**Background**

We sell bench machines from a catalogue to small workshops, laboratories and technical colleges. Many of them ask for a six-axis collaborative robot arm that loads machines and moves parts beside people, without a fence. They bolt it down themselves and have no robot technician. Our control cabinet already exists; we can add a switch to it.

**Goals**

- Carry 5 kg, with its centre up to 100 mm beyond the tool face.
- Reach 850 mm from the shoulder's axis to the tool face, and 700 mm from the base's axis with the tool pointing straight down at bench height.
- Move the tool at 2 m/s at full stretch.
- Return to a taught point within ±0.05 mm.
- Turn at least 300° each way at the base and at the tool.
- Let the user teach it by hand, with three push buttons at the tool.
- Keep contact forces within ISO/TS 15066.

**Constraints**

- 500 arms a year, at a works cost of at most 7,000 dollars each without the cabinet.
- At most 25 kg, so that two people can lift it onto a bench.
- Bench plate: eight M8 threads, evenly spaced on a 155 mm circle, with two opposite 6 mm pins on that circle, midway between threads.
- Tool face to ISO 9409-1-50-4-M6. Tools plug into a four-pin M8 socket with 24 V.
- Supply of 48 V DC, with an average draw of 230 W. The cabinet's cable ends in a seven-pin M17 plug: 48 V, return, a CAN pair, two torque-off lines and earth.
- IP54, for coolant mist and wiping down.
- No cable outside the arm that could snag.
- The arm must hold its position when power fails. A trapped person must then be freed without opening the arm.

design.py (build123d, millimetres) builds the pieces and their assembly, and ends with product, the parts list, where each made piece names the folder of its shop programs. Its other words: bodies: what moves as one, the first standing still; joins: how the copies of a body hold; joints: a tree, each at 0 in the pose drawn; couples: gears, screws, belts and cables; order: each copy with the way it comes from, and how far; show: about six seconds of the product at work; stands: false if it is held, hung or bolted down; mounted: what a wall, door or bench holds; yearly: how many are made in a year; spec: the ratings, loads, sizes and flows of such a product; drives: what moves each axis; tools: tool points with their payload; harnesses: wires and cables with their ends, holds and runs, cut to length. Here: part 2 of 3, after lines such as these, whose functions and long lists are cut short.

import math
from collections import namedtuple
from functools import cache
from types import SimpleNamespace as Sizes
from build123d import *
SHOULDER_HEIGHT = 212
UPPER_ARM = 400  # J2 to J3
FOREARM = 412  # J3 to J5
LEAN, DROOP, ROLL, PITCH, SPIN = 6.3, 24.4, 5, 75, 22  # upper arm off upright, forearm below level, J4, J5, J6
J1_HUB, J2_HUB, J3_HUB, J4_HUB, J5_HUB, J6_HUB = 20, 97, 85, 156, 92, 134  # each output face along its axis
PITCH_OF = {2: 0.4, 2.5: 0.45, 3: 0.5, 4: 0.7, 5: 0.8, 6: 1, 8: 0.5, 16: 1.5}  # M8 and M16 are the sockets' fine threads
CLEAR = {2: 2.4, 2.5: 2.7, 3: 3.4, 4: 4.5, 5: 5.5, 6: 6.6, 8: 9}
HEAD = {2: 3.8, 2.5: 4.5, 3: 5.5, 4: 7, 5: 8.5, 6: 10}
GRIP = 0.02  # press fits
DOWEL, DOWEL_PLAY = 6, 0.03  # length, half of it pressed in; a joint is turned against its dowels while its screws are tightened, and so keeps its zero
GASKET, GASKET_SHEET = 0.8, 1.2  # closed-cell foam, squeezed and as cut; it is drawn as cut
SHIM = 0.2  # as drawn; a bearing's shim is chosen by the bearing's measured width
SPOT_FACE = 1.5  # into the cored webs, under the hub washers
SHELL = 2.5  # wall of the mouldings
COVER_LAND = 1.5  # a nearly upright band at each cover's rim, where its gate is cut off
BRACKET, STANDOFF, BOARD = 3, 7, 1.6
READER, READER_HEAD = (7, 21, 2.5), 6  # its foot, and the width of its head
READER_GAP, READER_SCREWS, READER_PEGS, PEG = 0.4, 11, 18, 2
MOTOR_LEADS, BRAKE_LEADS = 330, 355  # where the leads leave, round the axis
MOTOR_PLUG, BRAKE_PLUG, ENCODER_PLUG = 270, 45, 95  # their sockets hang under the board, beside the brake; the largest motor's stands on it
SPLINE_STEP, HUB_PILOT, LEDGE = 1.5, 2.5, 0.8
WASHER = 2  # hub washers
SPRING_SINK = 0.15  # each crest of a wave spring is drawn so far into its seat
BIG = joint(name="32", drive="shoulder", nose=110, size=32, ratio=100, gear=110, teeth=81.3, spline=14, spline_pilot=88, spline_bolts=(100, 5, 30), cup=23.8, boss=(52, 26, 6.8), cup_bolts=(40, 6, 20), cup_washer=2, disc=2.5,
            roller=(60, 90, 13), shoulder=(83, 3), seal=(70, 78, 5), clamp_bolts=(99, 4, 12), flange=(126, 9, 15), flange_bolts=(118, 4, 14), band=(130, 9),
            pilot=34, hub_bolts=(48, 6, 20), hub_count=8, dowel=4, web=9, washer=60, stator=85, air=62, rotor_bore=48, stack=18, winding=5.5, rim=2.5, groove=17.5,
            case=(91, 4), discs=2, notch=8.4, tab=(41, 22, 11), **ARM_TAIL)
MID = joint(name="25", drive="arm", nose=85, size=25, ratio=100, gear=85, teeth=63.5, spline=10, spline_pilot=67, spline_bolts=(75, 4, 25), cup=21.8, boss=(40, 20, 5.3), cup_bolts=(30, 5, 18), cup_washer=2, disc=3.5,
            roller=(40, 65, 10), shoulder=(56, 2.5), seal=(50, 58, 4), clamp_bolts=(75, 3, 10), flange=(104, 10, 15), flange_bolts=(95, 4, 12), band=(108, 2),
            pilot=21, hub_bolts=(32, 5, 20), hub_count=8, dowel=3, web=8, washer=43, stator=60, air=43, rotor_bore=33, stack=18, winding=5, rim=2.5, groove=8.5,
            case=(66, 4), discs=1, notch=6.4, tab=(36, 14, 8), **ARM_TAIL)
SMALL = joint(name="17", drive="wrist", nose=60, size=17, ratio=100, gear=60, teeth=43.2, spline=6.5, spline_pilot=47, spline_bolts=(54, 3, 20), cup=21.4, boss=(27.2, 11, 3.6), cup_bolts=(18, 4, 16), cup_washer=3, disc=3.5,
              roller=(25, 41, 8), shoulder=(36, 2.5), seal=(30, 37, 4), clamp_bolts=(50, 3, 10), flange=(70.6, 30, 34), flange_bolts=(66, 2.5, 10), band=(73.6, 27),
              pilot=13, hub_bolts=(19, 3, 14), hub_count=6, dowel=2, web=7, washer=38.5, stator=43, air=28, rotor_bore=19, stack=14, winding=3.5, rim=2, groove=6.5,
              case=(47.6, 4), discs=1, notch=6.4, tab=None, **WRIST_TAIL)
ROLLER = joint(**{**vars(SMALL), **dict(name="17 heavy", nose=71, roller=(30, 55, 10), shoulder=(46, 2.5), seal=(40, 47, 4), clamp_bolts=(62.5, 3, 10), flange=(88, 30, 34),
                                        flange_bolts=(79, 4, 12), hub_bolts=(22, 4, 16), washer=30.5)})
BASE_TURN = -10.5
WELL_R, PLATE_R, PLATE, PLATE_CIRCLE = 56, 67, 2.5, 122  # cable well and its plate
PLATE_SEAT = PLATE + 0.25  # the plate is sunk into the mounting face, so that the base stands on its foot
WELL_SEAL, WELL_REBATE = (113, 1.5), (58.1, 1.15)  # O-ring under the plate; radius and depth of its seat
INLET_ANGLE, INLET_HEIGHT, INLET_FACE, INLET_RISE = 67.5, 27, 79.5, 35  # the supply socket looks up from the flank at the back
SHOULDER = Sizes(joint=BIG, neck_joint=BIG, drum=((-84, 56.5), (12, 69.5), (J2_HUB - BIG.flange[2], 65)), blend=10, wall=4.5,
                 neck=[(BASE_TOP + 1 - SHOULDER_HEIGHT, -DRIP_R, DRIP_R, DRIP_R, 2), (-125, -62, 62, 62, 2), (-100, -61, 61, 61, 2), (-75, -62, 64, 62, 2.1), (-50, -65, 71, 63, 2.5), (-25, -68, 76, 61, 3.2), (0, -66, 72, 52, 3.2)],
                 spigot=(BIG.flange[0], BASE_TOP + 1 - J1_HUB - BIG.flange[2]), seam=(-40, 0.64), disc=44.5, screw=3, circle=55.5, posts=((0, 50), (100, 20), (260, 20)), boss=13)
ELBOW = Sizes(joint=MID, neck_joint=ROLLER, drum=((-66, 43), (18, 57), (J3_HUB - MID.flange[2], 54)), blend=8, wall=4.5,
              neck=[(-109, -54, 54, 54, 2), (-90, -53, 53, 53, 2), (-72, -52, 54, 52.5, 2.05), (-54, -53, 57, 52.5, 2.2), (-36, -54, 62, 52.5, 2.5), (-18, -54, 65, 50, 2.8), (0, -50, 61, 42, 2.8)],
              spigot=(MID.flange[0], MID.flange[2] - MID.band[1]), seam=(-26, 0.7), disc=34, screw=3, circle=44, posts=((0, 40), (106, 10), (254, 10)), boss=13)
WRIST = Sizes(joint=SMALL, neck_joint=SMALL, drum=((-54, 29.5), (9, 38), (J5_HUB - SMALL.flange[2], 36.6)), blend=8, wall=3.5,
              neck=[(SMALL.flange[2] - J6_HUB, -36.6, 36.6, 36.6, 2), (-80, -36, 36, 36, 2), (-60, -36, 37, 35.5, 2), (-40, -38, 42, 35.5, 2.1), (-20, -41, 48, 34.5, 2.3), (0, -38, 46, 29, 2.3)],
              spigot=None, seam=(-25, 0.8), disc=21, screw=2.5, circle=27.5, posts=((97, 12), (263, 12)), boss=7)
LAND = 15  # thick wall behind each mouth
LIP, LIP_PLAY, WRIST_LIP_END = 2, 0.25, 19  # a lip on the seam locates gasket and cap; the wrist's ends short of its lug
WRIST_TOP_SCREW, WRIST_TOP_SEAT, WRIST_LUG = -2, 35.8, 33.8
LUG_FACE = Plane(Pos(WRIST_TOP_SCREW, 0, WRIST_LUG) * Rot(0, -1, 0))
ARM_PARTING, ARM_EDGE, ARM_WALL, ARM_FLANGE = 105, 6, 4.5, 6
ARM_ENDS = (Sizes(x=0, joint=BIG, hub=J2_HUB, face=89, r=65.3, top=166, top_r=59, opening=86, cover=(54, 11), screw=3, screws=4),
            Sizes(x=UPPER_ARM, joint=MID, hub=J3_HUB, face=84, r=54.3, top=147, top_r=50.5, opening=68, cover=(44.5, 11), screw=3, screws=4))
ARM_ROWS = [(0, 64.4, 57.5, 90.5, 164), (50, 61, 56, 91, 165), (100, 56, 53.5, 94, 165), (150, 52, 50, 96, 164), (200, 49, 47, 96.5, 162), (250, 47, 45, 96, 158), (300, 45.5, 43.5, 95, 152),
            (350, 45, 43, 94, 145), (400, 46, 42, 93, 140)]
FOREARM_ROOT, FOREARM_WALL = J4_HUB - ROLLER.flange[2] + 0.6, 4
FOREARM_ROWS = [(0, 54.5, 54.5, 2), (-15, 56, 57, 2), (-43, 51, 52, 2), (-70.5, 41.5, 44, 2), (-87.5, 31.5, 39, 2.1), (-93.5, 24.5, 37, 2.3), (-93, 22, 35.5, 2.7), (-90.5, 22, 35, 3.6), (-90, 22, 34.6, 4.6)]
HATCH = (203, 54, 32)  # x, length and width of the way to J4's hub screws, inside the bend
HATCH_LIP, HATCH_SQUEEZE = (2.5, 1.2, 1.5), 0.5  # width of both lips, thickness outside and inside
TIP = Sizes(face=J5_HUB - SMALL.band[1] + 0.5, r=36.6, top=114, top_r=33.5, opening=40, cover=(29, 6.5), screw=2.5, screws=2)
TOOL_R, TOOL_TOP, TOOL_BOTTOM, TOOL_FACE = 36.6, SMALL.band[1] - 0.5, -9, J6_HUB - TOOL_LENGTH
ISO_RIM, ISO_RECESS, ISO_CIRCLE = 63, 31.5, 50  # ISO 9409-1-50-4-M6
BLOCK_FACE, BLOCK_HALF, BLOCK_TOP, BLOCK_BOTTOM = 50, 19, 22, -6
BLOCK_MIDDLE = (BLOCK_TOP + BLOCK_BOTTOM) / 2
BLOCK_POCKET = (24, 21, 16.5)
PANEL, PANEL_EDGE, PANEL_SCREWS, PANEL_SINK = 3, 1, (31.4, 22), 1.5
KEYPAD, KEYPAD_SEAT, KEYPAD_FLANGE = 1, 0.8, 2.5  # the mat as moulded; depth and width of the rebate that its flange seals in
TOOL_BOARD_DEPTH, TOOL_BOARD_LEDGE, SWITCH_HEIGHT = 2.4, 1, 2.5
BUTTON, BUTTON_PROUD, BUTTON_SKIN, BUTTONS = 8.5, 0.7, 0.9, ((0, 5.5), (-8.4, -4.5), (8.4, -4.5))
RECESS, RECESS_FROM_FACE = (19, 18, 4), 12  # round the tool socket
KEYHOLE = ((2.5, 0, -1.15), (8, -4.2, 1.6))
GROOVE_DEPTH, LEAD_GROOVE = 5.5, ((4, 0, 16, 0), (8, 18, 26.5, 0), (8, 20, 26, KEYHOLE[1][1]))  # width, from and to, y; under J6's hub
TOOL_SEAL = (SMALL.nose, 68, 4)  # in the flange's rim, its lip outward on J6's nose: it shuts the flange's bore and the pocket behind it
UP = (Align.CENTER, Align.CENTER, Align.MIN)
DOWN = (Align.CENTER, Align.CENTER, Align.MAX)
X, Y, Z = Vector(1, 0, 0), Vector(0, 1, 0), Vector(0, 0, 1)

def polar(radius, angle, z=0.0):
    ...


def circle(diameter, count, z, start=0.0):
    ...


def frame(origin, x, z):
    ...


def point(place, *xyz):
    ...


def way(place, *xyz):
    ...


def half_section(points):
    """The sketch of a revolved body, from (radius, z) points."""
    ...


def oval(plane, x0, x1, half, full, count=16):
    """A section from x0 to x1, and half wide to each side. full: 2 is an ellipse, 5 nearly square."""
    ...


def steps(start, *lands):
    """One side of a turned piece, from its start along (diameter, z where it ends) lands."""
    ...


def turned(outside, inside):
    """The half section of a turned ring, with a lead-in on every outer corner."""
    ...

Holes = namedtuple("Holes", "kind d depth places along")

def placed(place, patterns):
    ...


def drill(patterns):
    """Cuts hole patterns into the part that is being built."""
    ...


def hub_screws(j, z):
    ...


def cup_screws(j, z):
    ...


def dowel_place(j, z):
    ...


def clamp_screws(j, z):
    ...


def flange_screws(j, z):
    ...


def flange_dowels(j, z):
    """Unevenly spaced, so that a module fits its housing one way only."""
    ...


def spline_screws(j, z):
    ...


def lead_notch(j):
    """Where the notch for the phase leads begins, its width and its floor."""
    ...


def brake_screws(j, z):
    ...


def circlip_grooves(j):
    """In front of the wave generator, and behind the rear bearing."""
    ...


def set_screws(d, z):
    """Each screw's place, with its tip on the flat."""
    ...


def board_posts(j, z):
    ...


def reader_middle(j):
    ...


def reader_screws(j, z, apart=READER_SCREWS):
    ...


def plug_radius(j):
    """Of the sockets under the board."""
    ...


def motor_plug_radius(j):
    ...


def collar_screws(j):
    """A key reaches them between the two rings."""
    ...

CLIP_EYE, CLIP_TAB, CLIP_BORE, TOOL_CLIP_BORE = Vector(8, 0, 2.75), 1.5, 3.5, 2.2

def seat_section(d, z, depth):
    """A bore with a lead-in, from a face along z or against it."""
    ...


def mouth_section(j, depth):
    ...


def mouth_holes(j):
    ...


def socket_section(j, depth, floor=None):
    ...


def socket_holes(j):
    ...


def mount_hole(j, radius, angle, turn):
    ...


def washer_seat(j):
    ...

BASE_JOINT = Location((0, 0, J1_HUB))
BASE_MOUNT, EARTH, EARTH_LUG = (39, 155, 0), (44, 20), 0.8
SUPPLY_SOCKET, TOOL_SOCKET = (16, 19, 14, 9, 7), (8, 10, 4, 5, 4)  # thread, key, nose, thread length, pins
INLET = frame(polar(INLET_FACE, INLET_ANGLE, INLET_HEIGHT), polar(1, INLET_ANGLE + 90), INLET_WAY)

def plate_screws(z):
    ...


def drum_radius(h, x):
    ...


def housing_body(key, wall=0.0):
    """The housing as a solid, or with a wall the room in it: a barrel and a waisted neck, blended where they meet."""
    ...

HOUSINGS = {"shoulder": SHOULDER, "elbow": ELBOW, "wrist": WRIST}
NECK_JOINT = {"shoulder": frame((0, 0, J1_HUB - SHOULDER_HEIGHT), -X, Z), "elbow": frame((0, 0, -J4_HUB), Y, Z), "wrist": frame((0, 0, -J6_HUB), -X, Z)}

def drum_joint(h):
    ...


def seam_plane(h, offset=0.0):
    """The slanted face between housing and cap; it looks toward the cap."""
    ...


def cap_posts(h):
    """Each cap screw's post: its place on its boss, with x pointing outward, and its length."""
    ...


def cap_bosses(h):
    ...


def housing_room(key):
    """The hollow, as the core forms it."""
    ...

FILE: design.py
def wrist_lug():
    """Reaches under the cap, for its top screw."""
    x = WRIST.seam[0] + WRIST.seam[1] * WRIST.drum[1][1]
    with BuildPart(mode=Mode.PRIVATE) as lug:
        with BuildSketch(Plane.XZ):
            root, tip = [LUG_FACE.from_local_coords((along, 0)) for along in (5.5, -4)]
            Polygon((tip.X, 30.5), (x + 9, 30.5), (x + 9, 36), (x, 36), (root.X, root.Z), (tip.X, tip.Z), align=None)
        extrude(amount=4, both=True)
    return lug.part


def housing_holes(key):
    h = HOUSINGS[key]
    top = [Holes("threaded", h.screw, 4, [Vector(WRIST_TOP_SCREW, 0, WRIST_LUG)], -Z)] if key == "wrist" else []
    posts = Holes("threaded" if top else "tapped", h.screw, 7, [p.position for p, _ in cap_posts(h)], X)
    return [*placed(drum_joint(h), mouth_holes(h.joint)), *placed(NECK_JOINT[key], mouth_holes(h.neck_joint)), posts, *top]


def neck_depth(h):
    """How far the neck's bore runs before the core's room begins."""
    return h.spigot[1] + 4 if h.spigot else LAND


def make_housing(key):
    h = HOUSINGS[key]
    with BuildPart() as housing:
        add(housing_body(key))
        split(bisect_by=seam_plane(h), keep=Keep.BOTTOM)
        extrude(seam_plane(h) * lip_outline(h), LIP, dir=seam_plane(h).z_dir)
        if h.spigot:
            with Locations((0, 0, h.neck[0][0])):
                Cylinder(h.spigot[0] / 2, h.spigot[1], align=DOWN)
        add(housing_room(key) - cap_bosses(h), mode=Mode.SUBTRACT)
        if h is WRIST:
            add(wrist_lug())
        revolve(drum_joint(h) * half_section(mouth_section(h.joint, LAND + 1)), Axis.X, mode=Mode.SUBTRACT)
        revolve(NECK_JOINT[key] * half_section(mouth_section(h.neck_joint, neck_depth(h) + 1)), Axis.Z, mode=Mode.SUBTRACT)
        with Locations(*[place for place, _ in cap_posts(h)]):  # spot faces
            Cylinder(h.screw + 0.5, 14, align=UP, mode=Mode.SUBTRACT)
        drill(housing_holes(key))
    return housing.part


def screw_slot(place, width, length):
    """A channel that opens outward, from a screw's seat toward the end of its cap."""
    with BuildPart(mode=Mode.PRIVATE) as slot:
        for z in (0, length):
            with BuildSketch(Plane(place).offset(z)):
                with Locations((12, 0)):
                    SlotCenterToCenter(24, width + 2 * z * math.tan(math.radians(1.2)))
        loft(ruled=True)
    return slot.part


def cap_seats(h):
    return [place * Pos(0, 0, length + SHELL) for place, length in cap_posts(h)]


def cap_body(h, wall=0.0):
    """The cap as a solid, or with a wall the room in it: a barrel with a raised rim round a flat disc, and the screws' slots."""
    end, crown, edge, dish = h.drum[0][0] + wall, h.drum[1][0], 4 - wall, 3
    with BuildPart(mode=Mode.PRIVATE) as body:
        with BuildSketch() as outline:
            with BuildLine():
                Bezier((end, drum_radius(h, end) - wall), ((end + crown) / 2, h.drum[1][1] - wall), (crown, h.drum[1][1] - wall))
                Polyline((crown, h.drum[1][1] - wall), (crown, 0), (end + dish, 0), (end + dish, h.disc + 0.4 * wall), (end, h.disc + dish + 0.4 * wall), (end, drum_radius(h, end) - wall))
            make_face()
            rim = outline.vertices().group_by(Axis.X)[0].sort_by(Axis.Y)
            fillet(rim[1], edge)
            fillet(outline.vertices().group_by(Axis.X)[0].sort_by(Axis.Y)[0], edge)
        revolve(axis=Axis.X)
        for seat in cap_seats(h):
            add(screw_slot(seat * Pos(0, 0, -wall), HEAD[h.screw] + 1.5 + 1.6 * wall, 50), mode=Mode.SUBTRACT)
    return body.part


def cap_room(h):
    """The wrist's cap has a flat inside, which lies on the housing's lug."""
    room = cap_body(h, SHELL)
    return room.split(LUG_FACE, Keep.BOTTOM) if h is WRIST else room


def cap_holes(h):
    seat = [Vector(WRIST_TOP_SCREW, 0, WRIST_TOP_SEAT)]
    top = [Holes("drilled", CLEAR[h.screw], SHELL + 1, seat, -Z), Holes("drilled", HEAD[h.screw] + 0.5, SHELL, seat, Z)] if h is WRIST else []
    return [Holes("drilled", CLEAR[h.screw], SHELL, [seat.position for seat in cap_seats(h)], X), *top]


def make_cap(h):
    with BuildPart() as cap:
        add(cap_body(h))
        split(bisect_by=seam_plane(h, GASKET))
        add(cap_room(h), mode=Mode.SUBTRACT)
        drill(cap_holes(h))
    return cap.part


def seam_line(h, inset, lean=0.0, count=36):
    """The drum's outline in the seam's plane; lean sets it further in at the top."""
    points = []
    for k in range(count):
        out, r = polar(1, 360 * k / count), h.drum[1][1]
        for _ in range(12):
            r = drum_radius(h, h.seam[0] + h.seam[1] * r * out.Y) - inset - lean * (1 + out.Y) ** 2 / 4
        local = seam_plane(h).to_local_coords(Vector(h.seam[0] + h.seam[1] * r * out.Y, r * out.X, r * out.Y))
        points.append((local.X, local.Y))
    return points


def seam_outline(h, inset, lean=0.0):
    points = seam_line(h, inset, lean)
    with BuildSketch(mode=Mode.PRIVATE) as outline:
        with BuildLine():
            for k in range(0, len(points), 2):
                ThreePointArc(points[k - 2], points[k - 1], points[k])
        make_face()
    return outline.sketch


def lip_outline(h):
    """The lip stands square to the seam, and the cap slides over it along the drum."""
    with BuildSketch(mode=Mode.PRIVATE) as outline:
        add(seam_outline(h, SHELL + LIP_PLAY, LIP * seam_plane(h).z_dir.Z))
        if h is WRIST:
            split(bisect_by=Plane.XZ.offset(WRIST_LIP_END), keep=Keep.BOTTOM)
    return outline.sketch


def cap_gasket_outline(h):
    return seam_outline(h, 0.2) - seam_outline(h, SHELL + 0.2)


def make_cap_gasket(h):
    """Self-adhesive: it is stuck to the housing, round the lip."""
    with BuildPart() as gasket:
        extrude(cap_gasket_outline(h), GASKET_SHEET, dir=Z)
    return gasket.part


# ================================================================ round covers
def cover_screws(e, z):
    return circle(2 * e.cover[0] - HEAD[e.screw] - 3.5, e.screws, z)


def cover_body(e, wall=0.0):
    r, height = e.cover[0] - wall, e.cover[1] - GASKET - wall
    with BuildPart(mode=Mode.PRIVATE) as body:
        revolve(half_section([(0, 0), (r, 0), (r - 0.03, COVER_LAND), (r - 0.12 * height, height), (0, height)]), Axis.Z)
        fillet(body.edges().group_by(Axis.Z)[-1], 3.2 - wall)
        for p in cover_screws(e, 0):
            add(screw_slot(frame(p + Z * (SHELL - 1.2 * wall), p, Z), HEAD[e.screw] + 1 + 1.6 * wall, 20), mode=Mode.SUBTRACT)
    return body.part


def cover_feet(e):
    """Reach through the gasket, so that the screws clamp solid plastic and the foam's squeeze is set."""
    return [Solid.make_cone(e.screw / 2 + 1.2, e.screw / 2 + 1.25, GASKET, Plane(p)) for p in cover_screws(e, -GASKET)]


def cover_holes(e):
    return [Holes("drilled", CLEAR[e.screw], GASKET + SHELL, cover_screws(e, -GASKET), Z)]


def make_cover(e):
    with BuildPart() as cover:
        add(cover_body(e))
        add(cover_body(e, SHELL), mode=Mode.SUBTRACT)
        add(cover_feet(e))
        drill(cover_holes(e))
    return cover.part


def cover_gasket_outline(e):
    with BuildSketch(mode=Mode.PRIVATE) as outline:
        Circle(e.cover[0])
        Circle(e.opening / 2, mode=Mode.SUBTRACT)
        with Locations(*cover_screws(e, 0)):
            Circle(e.screw / 2 + 1.25, mode=Mode.SUBTRACT)
    return outline.sketch


def make_cover_gasket(e):
    with BuildPart() as gasket:
        extrude(cover_gasket_outline(e), GASKET_SHEET)
    return gasket.part


# ================================================================ upper arm
ARM_MOUNTS = ((36, -13, 103), (27, -17, 107))  # radius, angle and turn of each cable clip


def arm_joint(e):
    """A joint's output face on the upper arm, with x toward the arm's middle."""
    return frame((e.x, 0, e.hub), -X if e.x else X, -Z)


@cache
def upper_arm_body(wall=0.0):
    """The arm as a solid, or with a wall the room in it: a flat, waisted beam between two tapering barrels."""
    with BuildPart(mode=Mode.PRIVATE) as body:
        for x, half, outer, low, top in ARM_ROWS:
            side = [(half - 0.5 - wall, low + wall), (half - wall, ARM_PARTING), (outer - wall, top - wall)]
            with BuildSketch(Plane.YZ.offset(x)) as section:
                Polygon(*side, *[(-y, z) for y, z in side[::-1]], align=None)
                corners = section.vertices().group_by(Axis.Y)
                fillet(corners[0] + corners[-1], ARM_EDGE - 0.8 * wall)
        loft()
        for e in ARM_ENDS:
            low, high = (e.hub + e.joint.web + SPOT_FACE, e.top - ARM_FLANGE) if wall else (e.face, e.top)
            if wall:  # the web and the cover's flange keep their thickness where the beam runs in
                for z, align in ((low, DOWN), (high, UP)):
                    with Locations((e.x, 0, z)):
                        Cylinder(e.r + 1, 20, align=align, mode=Mode.SUBTRACT)
            waist = [(e.r + 0.4 - wall, ARM_PARTING)] if low < ARM_PARTING else []
            barrel = half_section([(0, low), (e.r - wall, low), *waist, (e.top_r - 0.9 * wall, high), (0, high)])
            barrel = barrel.fillet_2d(3, barrel.vertices().group_by(Axis.Z)[-1].sort_by(Axis.X)[-1:])
            revolve(Pos(e.x, 0, 0) * barrel, Axis((e.x, 0, 0), Z))
    return body.part


def upper_arm_holes():
    patterns = []
    for e, mount in zip(ARM_ENDS, ARM_MOUNTS):
        patterns += placed(arm_joint(e), [*socket_holes(e.joint), mount_hole(e.joint, *mount)])
        patterns += placed(Pos(e.x, 0, 0), [Holes("threaded", e.screw, ARM_FLANGE, cover_screws(e, e.top), -Z)])
    return patterns


def make_upper_arm():
    with BuildPart() as arm:
        add(upper_arm_body())
        add(upper_arm_body(ARM_WALL), mode=Mode.SUBTRACT)
        for e in ARM_ENDS:
            revolve(arm_joint(e) * half_section(socket_section(e.joint, e.hub - e.face)), Axis((e.x, 0, 0), Z), mode=Mode.SUBTRACT)
            with Locations((e.x, 0, e.top)):
                Cylinder(e.opening / 2, ARM_FLANGE + 1, align=DOWN, mode=Mode.SUBTRACT)
            drill(placed(arm_joint(e), [washer_seat(e.joint)]))
        drill(upper_arm_holes())
    return arm.part


# ================================================================ forearm
ROOT_JOINT = frame((J4_HUB, 0, 0), -Y, -X)
TIP_JOINT = frame((FOREARM, -J5_HUB, 0), -X, Y)
TIP_COVER = frame((FOREARM, -TIP.top, 0), Z, -Y)
TIP_MOUNT = (15.5, -26, 104)
ROOT_MOUNT, ROOT_POST = (22, -21, 111), 20  # J4's clip stands on a post, in line with the hatch


@cache
def forearm_loft(wall=0.0):
    sections, last = [], len(FOREARM_ROWS) - 1
    step = (FOREARM - FOREARM_ROOT) / last
    for k, (y, wide, high, full) in enumerate(FOREARM_ROWS):
        a, b = FOREARM_ROWS[max(k - 1, 0)], FOREARM_ROWS[min(k + 1, last)]
        near, far = (y + side * (wide - wall * math.hypot(1, (b[0] - a[0] + side * (b[1] - a[1])) / (2 * step))) for side in (-1, 1))
        sections.append(oval(Plane.YZ.offset(FOREARM_ROOT + k * step), near, far, high - wall, full))
    return Solid.make_loft(sections)


def hatch_window(grow=0.0):
    with BuildPart(mode=Mode.PRIVATE) as window:
        with BuildSketch(Plane((HATCH[0], -45, 0), x_dir=X, z_dir=Y)):
            SlotOverall(HATCH[1] + 2 * grow, HATCH[2] + 2 * grow)
        extrude(amount=95)
    return window.part


def hatch_plug_body():
    wide, outside, _ = HATCH_LIP
    with BuildPart(mode=Mode.PRIVATE) as body:
        add(forearm_loft(-outside) & hatch_window(wide))
        add(forearm_loft() - hatch_window(HATCH_SQUEEZE), mode=Mode.SUBTRACT)
        add(forearm_loft(FOREARM_WALL + 0.2) & hatch_window(wide))
    return body.part


def hatch_plug_room():
    wide, outside, inside = HATCH_LIP
    return (forearm_loft(FOREARM_WALL + 0.2 + inside) & hatch_window(wide)) + (forearm_loft(SHELL - outside) & hatch_window(HATCH_SQUEEZE - SHELL))


def make_hatch_plug():
    """A hollow rubber bung with a lip on each side of the forearm's wall, so that a hand can't push it in."""
    with BuildPart() as plug:
        add(hatch_plug_body())
        add(hatch_plug_room(), mode=Mode.SUBTRACT)
    return plug.part


def forearm_body():
    with BuildPart(mode=Mode.PRIVATE) as body:
        with BuildSketch(Plane((FOREARM, 0, 0))) as barrel:
            with BuildLine():
                ThreePointArc((TIP.r, -TIP.face), (TIP.r - 0.7, -J5_HUB), (TIP.top_r, -TIP.top))
                Polyline((TIP.top_r, -TIP.top), (0, -TIP.top), (0, -TIP.face), (TIP.r, -TIP.face))
            make_face()
            fillet(barrel.vertices().group_by(Axis.Y)[0].sort_by(Axis.X)[-1], 3)
        revolve(axis=Axis((FOREARM, 0, 0), Y))
        add(forearm_loft())
    return body.part


def forearm_room():
    with BuildPart(mode=Mode.PRIVATE) as room:
        add(forearm_loft(FOREARM_WALL))
        split(bisect_by=Plane.YZ.offset(J4_HUB + ROLLER.web + SPOT_FACE))
        split(bisect_by=Plane.YZ.offset(FOREARM - 7), keep=Keep.BOTTOM)
        with Locations(TIP_JOINT * Pos(0, 0, -SMALL.web - SPOT_FACE)):
            Cylinder(TIP.r - 1, 50, align=UP, mode=Mode.SUBTRACT)
            Cylinder(TIP.opening / 2, TIP.top - J5_HUB, align=DOWN)
        add(hatch_window())
    return room.part


def forearm_holes():
    return [*placed(ROOT_JOINT, [*socket_holes(ROLLER), mount_hole(ROLLER, *ROOT_MOUNT)]), *placed(TIP_JOINT, [*socket_holes(SMALL), mount_hole(SMALL, *TIP_MOUNT)]),
            *placed(TIP_COVER, [Holes("tapped", TIP.screw, 6, cover_screws(TIP, 0), -Z)])]


def make_forearm():
    with BuildPart() as forearm:
        add(forearm_body())
        add(forearm_room(), mode=Mode.SUBTRACT)
        revolve(ROOT_JOINT * half_section(socket_section(ROLLER, J4_HUB - FOREARM_ROOT)), Axis.X, mode=Mode.SUBTRACT)
        revolve(TIP_JOINT * half_section(socket_section(SMALL, J5_HUB - TIP.face)), Axis((FOREARM, 0, 0), Y), mode=Mode.SUBTRACT)
        drill([*placed(ROOT_JOINT, [washer_seat(ROLLER)]), *placed(TIP_JOINT, [washer_seat(SMALL)]), *forearm_holes()])
    return forearm.part


# ================================================================ tool end
BLOCK_CORNER = Vector(BLOCK_FACE, BLOCK_HALF)
FLANK_ANGLE = math.degrees(math.atan2(BLOCK_HALF, BLOCK_FACE) + math.acos(TOOL_R / BLOCK_CORNER.length))  # the block's flanks run into the barrel
PANEL_SEAT = frame((BLOCK_FACE, 0, BLOCK_MIDDLE), Y, X)
SOCKET_SEAT = frame(BLOCK_CORNER + polar(RECESS_FROM_FACE, FLANK_ANGLE + 90) + polar(-RECESS[2], FLANK_ANGLE, BLOCK_MIDDLE), polar(1, FLANK_ANGLE + 90), polar(1, FLANK_ANGLE))
LEAD_PASSAGES = [Holes("drilled", d, 3.5 + d / 2, [Vector(BLOCK_FACE - BLOCK_POCKET[2], y, z)], -X) for d, y, z in KEYHOLE]
TOOL_CLIP = PANEL_SEAT * Pos(-CLIP_EYE.X, 0, -BLOCK_POCKET[2])  # on the pocket's floor, its eye over the passage


def panel_screws(z):
    return [Vector(a * PANEL_SCREWS[0] / 2, b * PANEL_SCREWS[1] / 2, z) for a in (1, -1) for b in (1, -1)]


def tool_flange_holes():
    screws, dowel = socket_holes(SMALL)
    return [screws._replace(places=hub_screws(SMALL, -SMALL.web), along=Z), dowel,
            Holes("tapped", 6, 9, circle(ISO_CIRCLE, 4, TOOL_FACE, 45), Z), Holes("reamed", 6, 7, [polar(ISO_CIRCLE / 2, 180, TOOL_FACE)], Z),
            *placed(PANEL_SEAT, [Holes("tapped", 2, 5, panel_screws(0), -Z)]), *placed(TOOL_CLIP, [Holes("threaded", 3, 5, [Vector()], -Z)]), *LEAD_PASSAGES]


def round_pocket(grow=0.0):
    """The outline of the block's pocket, or a line round it."""
    with BuildSketch(mode=Mode.PRIVATE) as outline:
        RectangleRounded(BLOCK_POCKET[0] + 2 * grow, BLOCK_POCKET[1] + 2 * grow, 3.5 + grow)
    return outline.sketch


POCKET_STEPS = ((0, BLOCK_POCKET[2]), (TOOL_BOARD_LEDGE, TOOL_BOARD_DEPTH + BOARD), (KEYPAD_FLANGE, KEYPAD_SEAT))  # for the parts, the board and the keypad


def tool_outline():
    tangent = polar(TOOL_R, FLANK_ANGLE)
    with BuildSketch(mode=Mode.PRIVATE) as outline:
        with BuildLine():
            Polyline((tangent.X, -tangent.Y), (BLOCK_FACE, -BLOCK_HALF), (BLOCK_FACE, BLOCK_HALF), tangent)
            ThreePointArc(tangent, (-TOOL_R, 0), (tangent.X, -tangent.Y))
        make_face()
    return outline.sketch


def make_tool_flange():
    with BuildPart() as flange:
        revolve(half_section(turned(steps(TOOL_FACE, (ISO_RIM - GRIP, TOOL_BOTTOM), (2 * TOOL_R, TOOL_TOP)), steps(TOOL_FACE, (ISO_RECESS, TOOL_TOP)))), Axis.Z)
        Cylinder(ISO_RECESS / 2, SMALL.web, align=DOWN)
        with BuildSketch(Plane.XY.offset(BLOCK_BOTTOM)):
            add(tool_outline())
        extrude(amount=BLOCK_TOP - BLOCK_BOTTOM)
        revolve(half_section(socket_section(SMALL, TOOL_TOP, -GROOVE_DEPTH)), Axis.Z, mode=Mode.SUBTRACT)
        revolve(half_section(seat_section(TOOL_SEAL[1], TOOL_TOP, -TOOL_SEAL[2])), Axis.Z, mode=Mode.SUBTRACT)
        with BuildSketch():
            for width, start, end, y in LEAD_GROOVE:
                with Locations(((start + end) / 2, y)):
                    SlotCenterToCenter(end - start, width)
        extrude(amount=-GROOVE_DEPTH, mode=Mode.SUBTRACT)
        for grow, depth in POCKET_STEPS:
            with BuildSketch(Plane(PANEL_SEAT)):
                add(round_pocket(grow))
            extrude(amount=-depth, mode=Mode.SUBTRACT)
        with BuildSketch(Plane(SOCKET_SEAT)):
            RectangleRounded(*RECESS[:2], 3.5)
        extrude(amount=RECESS[2] + 1, mode=Mode.SUBTRACT)
        with Locations(SOCKET_SEAT):
            Cylinder(4, 7, align=DOWN, mode=Mode.SUBTRACT)
            Cylinder((8 - PITCH_OF[8]) / 2, 10, align=DOWN, mode=Mode.SUBTRACT)
        drill(tool_flange_holes())
    return flange.part


def button_plate_holes():
    return [Holes("drilled", BUTTON + 0.5, PANEL, [Vector(*p, PANEL) for p in BUTTONS], -Z), Holes("drilled", CLEAR[2], PANEL, panel_screws(PANEL), -Z),
            Holes("drilled", HEAD[2] + 0.2, PANEL_SINK, panel_screws(PANEL), -Z)]


def panel_outline():
    with BuildSketch(mode=Mode.PRIVATE) as outline:
        RectangleRounded(2 * BLOCK_HALF, BLOCK_TOP - BLOCK_BOTTOM, 2)
    return outline.sketch


def make_button_plate():
    with BuildPart() as plate:
        extrude(panel_outline(), PANEL)
        fillet(plate.edges().group_by(Axis.Z)[-1], PANEL_EDGE)
        drill(button_plate_holes())
    return plate.part


def keypad_body():
    with BuildPart(mode=Mode.PRIVATE) as body:
        with BuildSketch(Plane.XY.offset(-KEYPAD_SEAT)):
            add(round_pocket(KEYPAD_FLANGE - 0.2))
        extrude(amount=KEYPAD)
        with Locations(*BUTTONS):
            Cone(BUTTON / 2, BUTTON / 2 - 0.1, PANEL + BUTTON_PROUD, align=UP)
        fillet(body.edges().group_by(Axis.Z)[-1], 0.8)
    return body.part


def keypad_hollows():
    """A ring in each key, round its plunger."""
    roof = PANEL + BUTTON_PROUD - BUTTON_SKIN
    with BuildPart(mode=Mode.PRIVATE) as hollows:
        with Locations(*[(*p, roof) for p in BUTTONS]):
            Cone(BUTTON / 2 - BUTTON_SKIN, BUTTON / 2 - BUTTON_SKIN - 0.1, roof + KEYPAD_SEAT, align=DOWN)
            Cone(1.4, 1.5, roof + TOOL_BOARD_DEPTH - SWITCH_HEIGHT - 0.1, align=DOWN, mode=Mode.SUBTRACT)
    return hollows.part


def keypad_rim():
    """Presses the tool board onto its ledge; it is drawn as moulded."""
    with BuildPart(mode=Mode.PRIVATE) as rim:
        with BuildSketch(Plane.XY.offset(-KEYPAD_SEAT)):
            add(round_pocket(TOOL_BOARD_LEDGE - 0.2))
            add(round_pocket(-0.2), mode=Mode.SUBTRACT)
        extrude(amount=KEYPAD_SEAT - TOOL_BOARD_DEPTH - 0.15)
    return rim.part


def make_keypad():
    """One silicone mat seals the pocket. Each hollow key flexes onto its switch, and nothing slides."""
    with BuildPart() as keypad:
        add(keypad_body())
        add(keypad_rim())
        add(keypad_hollows(), mode=Mode.SUBTRACT)
    return keypad.part


def make_tool_board():
    with BuildPart() as board:
        extrude(round_pocket(TOOL_BOARD_LEDGE - 0.15), BOARD)
    return board.part


# ================================================================ the links as posed
ALONG_ARM, ALONG_FOREARM = Z.rotate(Axis.X, -LEAN), Y.rotate(Axis.X, -DROOP)
WRIST_AXIS = X.rotate(Axis((0, 0, 0), ALONG_FOREARM), ROLL)
TOOL_AXIS = ALONG_FOREARM.rotate(Axis((0, 0, 0), WRIST_AXIS), -PITCH)
AT_BASE = Rot(0, 0, BASE_TURN)
AT_SHOULDER = Pos(0, 0, SHOULDER_HEIGHT)
AT_ARM = frame(AT_SHOULDER.position, ALONG_ARM, X)
AT_ELBOW = frame(point(AT_ARM, UPPER_ARM, 0, 0), X, -ALONG_FOREARM)
AT_FOREARM = frame(AT_ELBOW.position, ALONG_FOREARM, ALONG_FOREARM.cross(WRIST_AXIS))
AT_WRIST = frame(point(AT_FOREARM, FOREARM, 0, 0), -WRIST_AXIS, -TOOL_AXIS)
AT_TOOL = AT_WRIST * Pos(0, 0, -J6_HUB) * Rot(0, 0, SPIN)

# ================================================================ every copy, its body, its joins and its step of the order
PLACES, BODIES, JOINS, SCREWS = {}, {"base": []}, [], {}


def xyz(v):
    return [round(c, 4) + 0.0 for c in v]


def put(piece, body, *places):
    """Adds copies of a piece to a body, and gives their names."""
    names = [f"{piece}-{len(PLACES.get(piece, ())) + k + 1}" for k in range(len(places))]
    PLACES.setdefault(piece, []).extend(places)
    BODIES.setdefault(body, []).extend(names)
    return names


def place_of(copy):
    piece, number = copy.rsplit("-", 1)
    return PLACES[piece][int(number) - 1]


def join(copies, to, how):
    JOINS.extend([copy, to[0], how] for copy in copies)
    return copies


def step(copies, direction, travel=30):
    return {"put": copies, "from": xyz(direction), "travel": travel}


def group(name, inner, direction, travel):
    return [{"group": name, "steps": inner}, step(["@" + name], direction, travel)]


def screw_in(body, place, heads, side, d, length, sunk=False):
    """A step that drives screws; their heads bear at these points of the frame, and look along its z or against it."""
    piece = f"{'Sunk screw' if sunk else 'Screw'} M{d}x{length}"
    SCREWS[piece] = {"bought": f"{'ISO10642' if sunk else 'ISO4762'} M{d}x{length}"}
    return step(put(piece, body, *[place * frame(p, X, Z * side) for p in heads]), way(place, 0, 0, side), length + 5)


def set_in(body, place, d, z):
    """A step for each set screw on a shaft of this diameter."""
    return [step(put("Set screw", body, place * screw), way(place * screw, Z), 30) for screw in set_screws(d, z)]


def build_joint(axis, j, case_body, at, output_body, turned_at):
    """The steps that build a joint module. Its case stands at one frame, and its output at the other."""
    core = SMALL if j is ROLLER else j
    rotor_body, behind = axis + " rotor", Pos(0, 0, j.cup0 - core.cup0)
    drive, driven, inward = at * behind, turned_at * behind, way(at, 0, 0, 1)
    deck, board_at = drive * Pos(0, 0, core.deck), drive * Pos(0, 0, core.board0)
    m = MODULES[axis] = Sizes(joint=j, at=at, turned_at=turned_at, board_at=board_at, case_body=case_body, output_body=output_body)

    m.case = put(f"Gear case {j.name}", case_body, at)
    clamp = put(f"Clamp ring {j.name}", case_body, at)
    hub = put(f"Output hub {j.name}", output_body, turned_at)
    tube = join(put(f"Cable tube {j.size}", output_body, driven), hub, "glue")
    bush = [step(join(put("Cable bush wrist", output_body, driven), hub, "press"), inward, 50)] if j.family == "wrist" else []
    m.flexspline = put(f"Flexspline {j.size}", output_body, driven)
    race = join(put(f"Roller bearing inner {j.name}", output_body, turned_at * Pos(0, 0, j.roller0)), hub, "press")
    gear = [{"put": m.case},
            step(put(f"Roller bearing outer {j.name}", case_body, at * Pos(0, 0, j.roller0)) + race, -inward),
            step(clamp, -inward),
            screw_in(case_body, at, clamp_screws(j, j.ring0), -1, *j.clamp_bolts[1:], sunk=True),
            step(join(put(f"Lip seal {j.name}", case_body, at * Pos(0, 0, j.ring0)), clamp, "press"), -inward),
            *group(axis + " hub", [{"put": hub}, step(put(f"Roller shim {j.name}", output_body, turned_at * Pos(0, 0, j.roller0 - SHIM)), inward)], -inward, 30), *bush,
            step(join(put(f"Dowel {j.dowel}", output_body, turned_at * Pos(dowel_place(j, -DOWEL / 2))), hub, "press"), -inward),
            step(put(f"Race disc {j.name}", output_body, turned_at), inward, 40),
            step(tube, inward, 50),
            step(m.flexspline, inward, 120),
            step(put(f"Cup washer {j.size}", output_body, turned_at * Pos(0, 0, j.cup0 + j.boss[2])), inward, 120),
            screw_in(output_body, turned_at, cup_screws(j, j.cup0 + j.boss[2] + j.cup_washer), 1, *j.cup_bolts[1:]),
            step(put(f"Circular spline {j.size}", case_body, drive), inward, 100)]

    shaft = put(f"Motor shaft {j.size}", rotor_body, drive)
    motor_case = put(f"Motor case {j.size}", case_body, drive)
    m.stator = join(put(f"Stator {j.size}", case_body, drive), motor_case, "glue")
    m.rotor = join(put(f"Rotor {j.size}", rotor_body, drive), shaft, "glue")
    m.generator = join(put(f"Wave generator {j.size}", rotor_body, drive), shaft, "press")
    front, rear = [put(f"Ball bearing outer {j.ball_name}", case_body, drive * Pos(0, 0, z)) + join(put(f"Ball bearing inner {j.ball_name}", rotor_body, drive * Pos(0, 0, z)), shaft, "press")
                   for z in (core.front0, core.rear0)]
    circlips = [join(put(f"Circlip {j.family}", rotor_body, drive * Pos(0, 0, end - j.circlip[2])), shaft, "snap") for _, _, end in circlip_grooves(core)]
    shield = put(f"End shield {j.size}", case_body, drive)
    front_end = [{"put": shield}, step(join(put(f"Shaft seal {j.family}", case_body, drive * frame(Z * (core.spring0 - LEDGE), X, -Z)), shield, "press"), -inward),
                 step(put(f"Wave washer {j.family}", case_body, drive * Pos(0, 0, core.spring0 - SPRING_SINK)), inward)]
    motor = [{"put": shaft}, step(m.rotor, -inward, 60), step(front, -inward, 40),
             *group(axis + " stator", [{"put": motor_case}, step(m.stator, -inward, 50)], inward, 70),
             step(put(f"Bearing shim {j.family}", case_body, drive * Pos(0, 0, core.rear0 - SHIM)), inward), step(rear, inward), step(circlips[1], inward),
             *group(axis + " shield", front_end, -inward, 40), step(m.generator, -inward), step(circlips[0], -inward)]

    drawn_for = BIG if j.family == "arm" else SMALL  # one encoder hub serves a family
    encoder_hub = put(f"Encoder hub {j.family}", rotor_body, drive * Pos(0, 0, core.brake1 - drawn_for.brake1))
    steady = join(put(f"Tube bearing outer {j.steady_name}", rotor_body, drive * Pos(0, 0, core.steady0)), encoder_hub, "press")
    steady += put(f"Tube bearing inner {j.steady_name}", output_body, driven * Pos(0, 0, core.steady0))
    encoder = [{"put": encoder_hub}, step(join(put(f"Tube seal {j.family}", rotor_body, drive * frame(Z * (core.shaft1 + j.tube_seal[2]), X, -Z)), encoder_hub, "press"), inward), step(steady, inward),
               step(join(put(f"Motor encoder ring {j.family}", rotor_body, drive * Pos(0, 0, core.motor_ring)), encoder_hub, "glue"), inward)]
    m.brake = put(f"Brake {j.drive}", case_body, drive * Pos(0, 0, core.case1))
    m.reader = put("Encoder reader", case_body, deck * Pos(reader_middle(j), 0, 0))
    m.board = put(f"Drive board {j.drive}", case_body, board_at)
    m.grommet = join(put(f"Grommet {j.family}", case_body, board_at), m.board, "snap")
    tail = [screw_in(case_body, at, spline_screws(j, j.case0 + j.case[1]), 1, *j.spline_bolts[1:]),
            step(put(f"Brake plate {j.drive}", case_body, drive * Pos(0, 0, core.case1)) + put(f"Brake disc {j.drive}", rotor_body, drive * Pos(0, 0, core.case1)), inward, 35),
            *group(axis + " encoder", encoder, inward, 30),
            *set_in(rotor_body, drive, j.spigot, (core.spigot0 + core.shaft1) / 2),
            step(put(f"Output encoder ring {j.family}", output_body, driven * Pos(0, 0, core.steady1)), inward),
            *set_in(output_body, driven, j.tube[0], collar_screws(core)),
            step(m.brake, inward, 35),
            step(put(f"Board bracket {j.family}", case_body, drive * Pos(0, 0, core.brake1)), inward),
            screw_in(case_body, deck, brake_screws(j, 0), 1, j.small, BRACKET + j.brake_length + 4),
            step(m.reader, inward),
            screw_in(case_body, deck, reader_screws(j, READER[2]), 1, 2, 5),
            step(put(f"Standoff M{j.small}x{STANDOFF}", case_body, *[deck * Pos(p) for p in board_posts(j, 0)]), inward),
            step(m.board, inward),
            screw_in(case_body, board_at, board_posts(j, BOARD), 1, j.small, 5)]
    m.last = tail[-1]["put"][0]
    return gear + group(axis + " motor", motor, inward, 100) + tail


def fit_grommet(axis):
    """Once the harness is through."""
    return step(MODULES[axis].grommet, way(MODULES[axis].at, Z), 10)


def fit_joint(axis, j, case_body, at, output_body, turned_at, seam_ring=True, wired_aside=False):
    """A joint module is built aside, slid into its housing onto two dowels, and screwed to the mouth. One whose board will be out of reach takes its harness first."""
    outward, module = way(at, 0, 0, -1), build_joint(axis, j, case_body, at, output_body, turned_at)
    dowels = join(put(f"Dowel {j.dowel}", case_body, *[at * Pos(p) for p in flange_dowels(j, j.flange[2] - DOWEL / 2)]), [case_body.capitalize() + " housing-1"], "press")
    order = [step(dowels, outward, 10), *group(axis, module + [fit_grommet(axis)] * wired_aside, outward, 140), screw_in(case_body, at, flange_screws(j, j.flange[1]), -1, *j.flange_bolts[1:])]
    if seam_ring:
        order.append(step(join(put(f"Seam ring {j.size}", case_body, at), MODULES[axis].case, "glue"), outward, 45))
    return order + [step(put(f"Friction shim {j.name}", output_body, turned_at), outward)]


def bolt_hub(axis, body):
    """A casting takes a washer under the heads; the wrought tool flange needs none."""
    m = MODULES[axis]
    j, (_, d, length) = m.joint, m.joint.hub_bolts
    if body == "tool":
        return [screw_in(body, m.turned_at, hub_screws(j, -j.web), -1, d, length - WASHER)]
    return [step(put(f"Hub washer {j.name}", body, m.turned_at * Pos(0, 0, -j.web - WASHER)), way(m.at, -Z), 80), screw_in(body, m.turned_at, hub_screws(j, -j.web - WASHER), -1, d, length)]


def screw_clip(axis, body, place, length, travel=60, piece="Cable clip"):
    MODULES[axis].mount = put(piece, body, place)
    return [step(MODULES[axis].mount, way(place, 0, 0, 1), travel), screw_in(body, place, [Z * CLIP_TAB], 1, 3, length)]


def fit_clip(axis, body, radius, angle, turn, raised=0.0, post=0):
    """Behind the web that a joint drives: on its milled face, its cast face, the hub washer or a post."""
    m = MODULES[axis]
    place = m.turned_at * frame(polar(radius, angle, -m.joint.web - raised), polar(1, angle + turn), -Z)
    if post:
        return [step(put(f"Standoff M3x{post}", body, place), way(place, Z), 15), *screw_clip(axis, body, place * Pos(0, 0, post), 6, 15)]
    return screw_clip(axis, body, place, 8)


def fit_cap(name, h, body, at):
    outward, posts = way(at, -1, 0, 0), cap_posts(h)
    order = [step([copy for place, length in posts for copy in put(f"Standoff M{h.screw}x{length}", body, at * place)], outward, 90),
             step(join(put(name + " gasket", body, at * seam_plane(h).location), [name + " housing-1"], "glue"), outward, 110),
             step(put(name + " cap", body, at), outward, 110),
             screw_in(body, at * frame((0, 0, 0), Y, -X), [Plane((0, 0, 0), Y, -X).to_local_coords(seat.position) for seat in cap_seats(h)], 1, h.screw, 6)]
    return order + [screw_in(body, at, [Vector(WRIST_TOP_SCREW, 0, WRIST_TOP_SEAT)], 1, h.screw, 5)] if h is WRIST else order


def fit_cover(name, e, body, at):
    outward = way(at, 0, 0, 1)
    return [step(put(name + " gasket", body, at), outward), step(put(name, body, at * Pos(0, 0, GASKET)), outward), screw_in(body, at, cover_screws(e, GASKET + SHELL), 1, e.screw, 8)]


MODULES = {}
AT_PLATE = AT_BASE * Pos(0, 0, PLATE_SEAT - PLATE)
AT_PANEL = AT_TOOL * PANEL_SEAT
AT_TOOL_BOARD = AT_PANEL * frame((0, 0, -TOOL_BOARD_DEPTH), -X, -Z)
PANEL_WAY = way(AT_PANEL, 0, 0, 1)
NECK_STEPS = [{"put": put("Shoulder housing", "shoulder", AT_SHOULDER)},
              *fit_joint("J1", BIG, "shoulder", AT_SHOULDER * NECK_JOINT["shoulder"], "base", AT_BASE * BASE_JOINT, seam_ring=False)]
SHOULDER_STEPS = fit_joint("J2", BIG, "shoulder", AT_SHOULDER * drum_joint(SHOULDER), "upper arm", AT_ARM * arm_joint(ARM_ENDS[0]))
ELBOW_STEPS = [{"put": put("Elbow housing", "elbow", AT_ELBOW)},
               *fit_joint("J3", MID, "elbow", AT_ELBOW * drum_joint(ELBOW), "upper arm", AT_ARM * arm_joint(ARM_ENDS[1])),
               *fit_joint("J4", ROLLER, "elbow", AT_ELBOW * NECK_JOINT["elbow"], "forearm", AT_FOREARM * ROOT_JOINT, seam_ring=False, wired_aside=True),
               step(join(put("Seam ring 25", "elbow", AT_ELBOW * Pos(0, 0, ELBOW.neck[0][0] - MID.flange[2])), ["Elbow housing-1"], "glue"), ALONG_FOREARM, 60)]
FLANGE_STEPS = [{"put": put("Tool flange", "tool", AT_TOOL)}, step(put("Tool socket", "tool", AT_TOOL * SOCKET_SEAT), way(AT_TOOL * SOCKET_SEAT, 0, 0, 1)),
                step(join(put("Tool seal", "tool", AT_TOOL * Pos(0, 0, TOOL_TOP - TOOL_SEAL[2])), ["Tool flange-1"], "press"), -TOOL_AXIS)]
WRIST_STEPS = [{"put": put("Wrist housing", "wrist", AT_WRIST)},
               *fit_joint("J5", SMALL, "wrist", AT_WRIST * drum_joint(WRIST), "forearm", AT_FOREARM * TIP_JOINT),
               *fit_joint("J6", SMALL, "wrist", AT_WRIST * NECK_JOINT["wrist"], "tool", AT_TOOL, wired_aside=True),
               *group("flange", FLANGE_STEPS, TOOL_AXIS, 40), *bolt_hub("J6", "tool"), *screw_clip("J6", "tool", AT_TOOL * TOOL_CLIP, 5, piece="Tool clip")]
PANEL_STEPS = [*[step(put(piece, "tool", at), PANEL_WAY) for piece, at in (("Tool board", AT_TOOL_BOARD), ("Keypad", AT_PANEL), ("Button plate", AT_PANEL))],
               screw_in("tool", AT_PANEL, panel_screws(PANEL - PANEL_SINK), 1, 2, 5)]
BASE_STEPS = [step(put("Base", "base", AT_BASE), -Z, 60), *bolt_hub("J1", "base"),
              step(put("Supply socket", "base", AT_BASE * INLET), way(AT_BASE * INLET, 0, 0, 1)),
              screw_in("base", AT_BASE * BASE_JOINT, [polar(*EARTH, -BIG.web - EARTH_LUG)], -1, 4, 8),
              *fit_clip("J1", "base", *BASE_MOUNT)]
ORDER = [*NECK_STEPS, *BASE_STEPS, fit_grommet("J1"), *SHOULDER_STEPS,
         step(put("Upper arm", "upper arm", AT_ARM), X), *bolt_hub("J2", "upper arm"),
         *group("elbow", ELBOW_STEPS, -X, 40), *bolt_hub("J3", "upper arm"),
         *fit_clip("J2", "upper arm", *ARM_MOUNTS[0], SPOT_FACE), *fit_clip("J3", "upper arm", *ARM_MOUNTS[1], SPOT_FACE), fit_grommet("J2"), fit_grommet("J3"),
         step(put("Forearm", "forearm", AT_FOREARM), ALONG_FOREARM, 50), *bolt_hub("J4", "forearm"), *fit_clip("J4", "forearm", *ROOT_MOUNT, SPOT_FACE, ROOT_POST),
         *group("wrist", WRIST_STEPS, WRIST_AXIS, 50), *bolt_hub("J5", "forearm"), *fit_clip("J5", "forearm", *TIP_MOUNT, WASHER), fit_grommet("J5"), *PANEL_STEPS,
         step(put("Well seal", "base", AT_BASE * Pos(0, 0, PLATE_SEAT + WELL_REBATE[1] / 2)), -Z),
         step(put("Base plate", "base", AT_PLATE), -Z), screw_in("base", AT_PLATE, plate_screws(0), -1, 3, 8, sunk=True),
         *fit_cap("Shoulder", SHOULDER, "shoulder", AT_SHOULDER), *fit_cap("Elbow", ELBOW, "elbow", AT_ELBOW), *fit_cap("Wrist", WRIST, "wrist", AT_WRIST),
         *fit_cover("Lower cover", ARM_ENDS[0], "upper arm", AT_ARM * Pos(0, 0, ARM_ENDS[0].top)),
         *fit_cover("Upper cover", ARM_ENDS[1], "upper arm", AT_ARM * Pos(UPPER_ARM, 0, ARM_ENDS[1].top)),
         *fit_cover("Tip cover", TIP, "forearm", AT_FOREARM * TIP_COVER),
         step(join(put("Hatch plug", "forearm", AT_FOREARM), ["Forearm-1"], "snap"), WRIST_AXIS, 40)]


# ================================================================ wiring
# Rails: 48 V from the control cabinet through the supply socket, 5 A as a rule and 16 A for seconds; 3.3 V, 0.2 A from the converter on each drive board;
#        24 V, 0.4 A from the tool board to the tool socket. The cabinet has the braking resistor, and an 8 A slow fuse for the doubled wires up to J3.
#        J3's board has a 4 A fuse for the single wires behind it; each brake and the tool's feed have 0.5 A.
#        Its fused outlet has six pins and its inlet eight, so that the two leads can't be swapped. On J1's and J2's boards both sockets are joined pin for pin.
# Bus:   48 V, return, a CAN pair and two torque-off lines run from board to board. The base is earthed at a screw of its own.
# Stop:  the cabinet's safety relay feeds each torque-off line with 48 V, through a contact and a 0.5 A fuse of its own, and tests it with pulses of 1 ms at most.
#        At the stop button the motors brake the arm; once it stands, or after 0.3 s, both lines open, and then the 48 V.
#        STO1 is the gate drivers' only supply, and STO2 lets the pulses through to them by an optocoupler; each also holds one of a brake's two switches.
#        Both ride through the test pulses. Processors only read them, through 100k.
#        A second processor on each board watches the output encoder and, by amplifiers of its own, the phase currents. It is on CAN, and can stop bridge and brake by itself.
# Rescue: a hold-to-run key on the cabinet, or on the rescue battery that takes its cable's place, feeds STO1 by one contact, and STO2 with -24 V by the other.
#        The brake of the one axis that its selector names over CAN then lifts, if both its processors agree. Its bridge can short the windings but can't drive them:
#        the loaded, level arm sinks at about 5 degrees a second, and a hand turns the wrist at much the same pace.
# Each joint: motor (J5), brake (J4) and encoders (J3) are plugged into the board. Each read head has its own clock and data line, and counts turns without power.
# Tool:  the three buttons are on the tool board; its socket has 24 V, return, an input and an output.
# Harnesses are finished and tested on the bench: the plugs of one end pass the cable tubes and the boards, and split grommets then close round the wires.
# At each grommet and clip a short shrink sleeve builds the bundle up until it is gripped, and the CAN wires are twisted
# In the tubes the fine-stranded wires lie loose, so that each takes the twist by itself, between the board's grommet and a clip behind the hub.
BUS_WIRE = {net: wire + " PTFE flex" for net, wire in {"+48V": "AWG22 red", "GND": "AWG22 black", "CANH": "AWG26 yellow", "CANL": "AWG26 green", "STO1": "AWG26 orange", "STO2": "AWG26 violet"}.items()}
BUS_PINS = {"arm": ["+48V", "+48V", "CANH", "STO1", "GND", "GND", "CANL", "STO2"], "wrist": ["+48V", "CANH", "STO1", "GND", "CANL", "STO2"]}
POWER_PINS, DATA_PINS = ["+48V", "GND"], ["STO1", "CANH", "CANL", "STO2"]  # a wrist board's inlet is two plugs, small enough for its tube
SUPPLY_PINS, TOOL_BUS_PINS = [*BUS_WIRE, "PE"], [*BUS_WIRE][:4]
TOOL_PINS, MOTOR_PINS = {"+24V": "brown", "TOOLIN": "white", "GND": "blue", "TOOLOUT": "black"}, {"W": "black", "V": "white", "U": "red"}
ENCODER_PINS, BRAKE_PINS = {"+3V3": "red", "GND": "black", "CLK1": "yellow", "DAT1": "green", "CLK2": "white", "DAT2": "grey"}, {"COIL": "red", "BRAKE": "blue"}


def lead(place, *points):
    return [xyz(point(place, p)) for p in points]


def plug(axis, ref, **more):
    return {"board": MODULES[axis].board[0], "ref": ref, **more}


def outlet_pins(j):
    """The power wires are doubled as far as J3, and single from there on."""
    return BUS_PINS["arm" if j is BIG else "wrist"]


def bus_in(axis):
    return {"to": plug(axis, "J1")} if MODULES[axis].joint.family == "arm" else {"to": plug(axis, "J1"), "data": plug(axis, "J6")}


def bus_out(axis):
    return plug(axis, "J2") if MODULES[axis].joint.family == "arm" else plug(axis, "J2", keyed="natural housing, key B")


def loose_end(copy, by, place, at, out, row, **more):
    return {"on": copy, "by": by, "at": xyz(point(place, at)), "out": xyz(way(place, out).normalized()), "row": xyz(way(place, row)), **more}


def grommet(axis):
    m = MODULES[axis]
    return {"by": m.grommet[0], "at": xyz(point(m.board_at, 0, 0, BOARD / 2)), "along": xyz(way(m.board_at, Z)), "after": m.grommet[0]}


def clip(axis):
    mount = MODULES[axis].mount[0]
    return {"by": mount, "at": xyz(point(place_of(mount), CLIP_EYE)), "along": xyz(way(place_of(mount), Y))}


def bore(axis):
    """Through a joint's tube, from the board toward the output."""
    return lead(MODULES[axis].at, (0, 0, 70), (0, 0, 30), (0, 0, 0))


def bus_wires(first, second, amps, sizes=BUS_WIRE, end="to", fused=False):
    """Net to net; where a plug has two pins for a net and the other end takes them, both are wired."""
    wires = []
    for net in [net for net in sizes if net in second]:
        a, b = [[k + 1 for k, name in enumerate(pins) if name == net] for pins in (first, second)]
        name = "FUSED>+48V" if net == "+48V" and fused else net
        wires += [[name, f"from.{a[k % len(a)]}", f"{end}.{pin}", sizes[net], amps / len(b) if net in POWER_PINS else 0.15 if net == "STO1" else 0.02] for k, pin in enumerate(b)]
    return wires


def link_harness(name, first, second, amps, after, holds, runs, later=()):
    """From one drive board to the next. later: the step at which an end or a hold is closed."""
    ends, source = {"from": bus_out(first), **bus_in(second)}, MODULES[first].joint
    for key in later:
        (ends | holds)[key]["after"] = later[key]
    inlets = {"to": POWER_PINS, "data": DATA_PINS} if "data" in ends else {"to": BUS_PINS["arm"]}
    return {"name": name, "after": after, "ends": ends, "holds": holds, "runs": runs,
            "wires": [wire for end, pins in inlets.items() for wire in bus_wires(outlet_pins(source), pins, amps, end=end, fused=source is MID)]}


def arch(axis, side):
    """Over the board, between the grommet and a bus plug."""
    m = MODULES[axis]
    return lead(m.board_at, (0.17 * m.joint.board, 0.06 * m.joint.board * side, 22))


def joint_harnesses(axis):
    """The plugged leads that motor, brake and encoder come with. They run round the brake, with slack enough to draw their plugs.
    The motor's plug goes on at the bench, once the stator is in its case."""
    m = MODULES[axis]
    j, outward = m.joint, polar(1, BRAKE_LEADS)
    size, amps, contact, lengths = {32: ("AWG14", 13, 30, (108, 39, 56)), 25: ("AWG18", 6.5, 15, (56, 39, 56)), 17: ("AWG24", 2.4, 6, (38, 31, 46))}[j.size]
    # at rest, rated torque puts 18.4, 9.2 and 3.4 A on one contact; the peaks of 36, 18 and 7 A last for seconds, for which MR60 and MR30 bear twice their rating
    r, above = motor_plug_radius(j), j.board0 + BOARD
    phases = {32: [(r + 3, MOTOR_LEADS - 20, j.case1 + 14), (r + 4, MOTOR_PLUG + 28, above + 10), (r + 5, MOTOR_PLUG + 16, above + 32)],
              25: [(r + 1, MOTOR_LEADS - 20, j.case1 - 3), (r + 1, MOTOR_PLUG + 15, j.case1 - 6)],
              17: [(r, MOTOR_LEADS - 20, j.case1 + 3), (r, MOTOR_PLUG + 15, j.case1 + 3)]}[j.size]
    units = {"motor": (loose_end(m.stator[0], "lead", m.at, polar(lead_notch(j)[0] + 3, MOTOR_LEADS, j.stack1 + j.winding), polar(0 if j is BIG else 1.4, MOTOR_LEADS, 1), polar(1, MOTOR_LEADS + 90)),
                       plug(axis, "J5", amps=contact, fitted_in_place=True), phases, MOTOR_PINS, size, amps),
             "brake": (loose_end(m.brake[0], "lead", m.at, outward * j.brake / 2 + Z * (j.brake1 - 3.5), outward + Z.cross(outward), Z), plug(axis, "J4"),
                       [(plug_radius(j), BRAKE_PLUG - 20, j.brake1 - 6)], BRAKE_PINS, "AWG28", 0.15),
             "encoder": (loose_end(m.reader[0], "lead", place_of(m.reader[0]), (-READER[0] / 2, READER_PEGS / 2, READER[2] - 1), Y - X, Y + X), plug(axis, "J3"),
                         [(plug_radius(j), ENCODER_PLUG + turn, j.brake1 + z) for turn, z in ((55, 1), (40, -5), (12, -5))], ENCODER_PINS, "AWG30", 0.06)}
    return [{"name": f"{axis} {name}", "after": m.last, "ends": {"unit": unit, "board": board},
             "runs": [["unit", length, *lead(m.at, *[polar(*p) for p in points]), "board"]],
             "wires": [[net, f"unit.{k + 1}", f"board.{k + 1}", f"{wire} {colour} PTFE", load] for k, (net, colour) in enumerate(colours.items())]}
            for length, (name, (unit, board, points, colours, wire, load)) in zip(lengths, units.items())]


AT_INLET, AT_SOCKET = AT_BASE * INLET, AT_TOOL * SOCKET_SEAT
ARM_UP, WRIST_ON = MODULES["J3"].mount[0], MODULES["J5"].mount[0]
HARNESSES = [
    # once J1 is bolted up, the supply socket's leads go through the base's passage, the hub washer and the tube, and then take their plug
    {"name": "Base", "after": MODULES["J1"].mount[0],
     "ends": {"from": loose_end("Supply socket-1", "lead", AT_INLET, -Z * SUPPLY_SOCKET[3], -Z, Y, pins={str(k + 1): p for k, p in enumerate(lead(AT_INLET, *circle(7, 7, -SUPPLY_SOCKET[3], 45)))}),
              "to": {**bus_in("J1")["to"], "fitted_in_place": True}, "earth": loose_end("Screw M4x8-1", "ring M4", AT_BASE * BASE_JOINT, polar(*EARTH, -BIG.web), polar(1, EARTH[1] + 90), -Z)},
     "holds": {"clip": clip("J1"), "grommet": grommet("J1")},
     "runs": [["from", 105, *lead(AT_BASE, polar(53, INLET_ANGLE + 2, 7.5), polar(47, 95, 6), polar(47, 125, 6)), "clip",
               235, *lead(AT_BASE, polar(42, 190, 6), polar(33, 219, 6), polar(24, 225, 6), polar(10, 225, 8)), *bore("J1")[::-1], "grommet",
               44, *lead(MODULES["J1"].board_at, (6, -2, 10), (13, -5, 17), (20, -8, 24)), "to"],
              ["from", 55, *lead(AT_BASE, polar(54, INLET_ANGLE - 2, 8)), "earth"]],
     "wires": [*bus_wires(SUPPLY_PINS, BUS_PINS["arm"], 5), ["PE", "from.7", "earth.1", "AWG18 green-yellow PTFE"]]},
    link_harness("Shoulder", "J1", "J2", 4.5, "@J2", {}, [["from", 100, *lead(AT_SHOULDER, (-36, -22, -35), (-56, -26, -10), (-62, -17, 16)), "to"]]),
    link_harness("Upper arm", "J2", "J3", 3, ARM_UP, {"lower": grommet("J2"), "lower clip": clip("J2"), "upper clip": clip("J3"), "upper": grommet("J3")},
                 [["from", 46, *arch("J2", 1), "lower", 180, *bore("J2"), "lower clip"], {"via": ["lower clip", 338, *lead(AT_ARM, (UPPER_ARM / 2, 0, 124)), "upper clip"], "cover": "braid"},
                  ["upper clip", 168, *lead(MODULES["J3"].turned_at, (18, -22, -16), (4, -8, -20)), *bore("J3")[::-1], "upper", 46, *arch("J3", -1), "to"]]),
    # all plugs of J4 go on before its module slides into the elbow
    link_harness("Elbow", "J3", "J4", 2, MODULES["J4"].last, {"fork": {"at": xyz(point(AT_ELBOW, -24, 31, -30)), "along": xyz(way(AT_ELBOW, X))}},
                 [["from", 85, *lead(AT_ELBOW, (-56, 20, 18), (-49, 28, -8), (-40, 28, -26)), "fork", 31, "to"], ["fork", 40, "data"]], {"from": "@J4"}),
    link_harness("Forearm", "J4", "J5", 1.5, MODULES["J4"].last, {"root": grommet("J4"), "root clip": clip("J4"), "clip": clip("J5"), "tip": grommet("J5")},
                 [["from", 39, *lead(MODULES["J4"].board_at, (16, 12, 18), (8, 8, 10)), "root", 155, *bore("J4"), *lead(AT_FOREARM, (178, -4, 0)), "root clip"],
                  {"via": ["root clip", 250, *lead(AT_FOREARM, (200, -46, 0), (235, -72, 0), (300, -96, 0), (370, -104.5, 0)), "clip"], "cover": "braid"},
                  ["clip", 135, *bore("J5")[::-1], "tip", 39, *arch("J5", 0), "to"], ["tip", 37, *lead(MODULES["J5"].board_at, (10, -5, 15)), "data"]],
                 {"root clip": MODULES["J4"].mount[0], **dict.fromkeys(("clip", "to", "data"), WRIST_ON)}),
    link_harness("Wrist", "J5", "J6", 1, "@J6", {"fork": {"at": xyz(point(AT_WRIST, -33, 6, 6)), "along": xyz(way(AT_WRIST, -Z))}}, [["from", 19, "fork", 27, "to"], ["fork", 30, "data"]]),
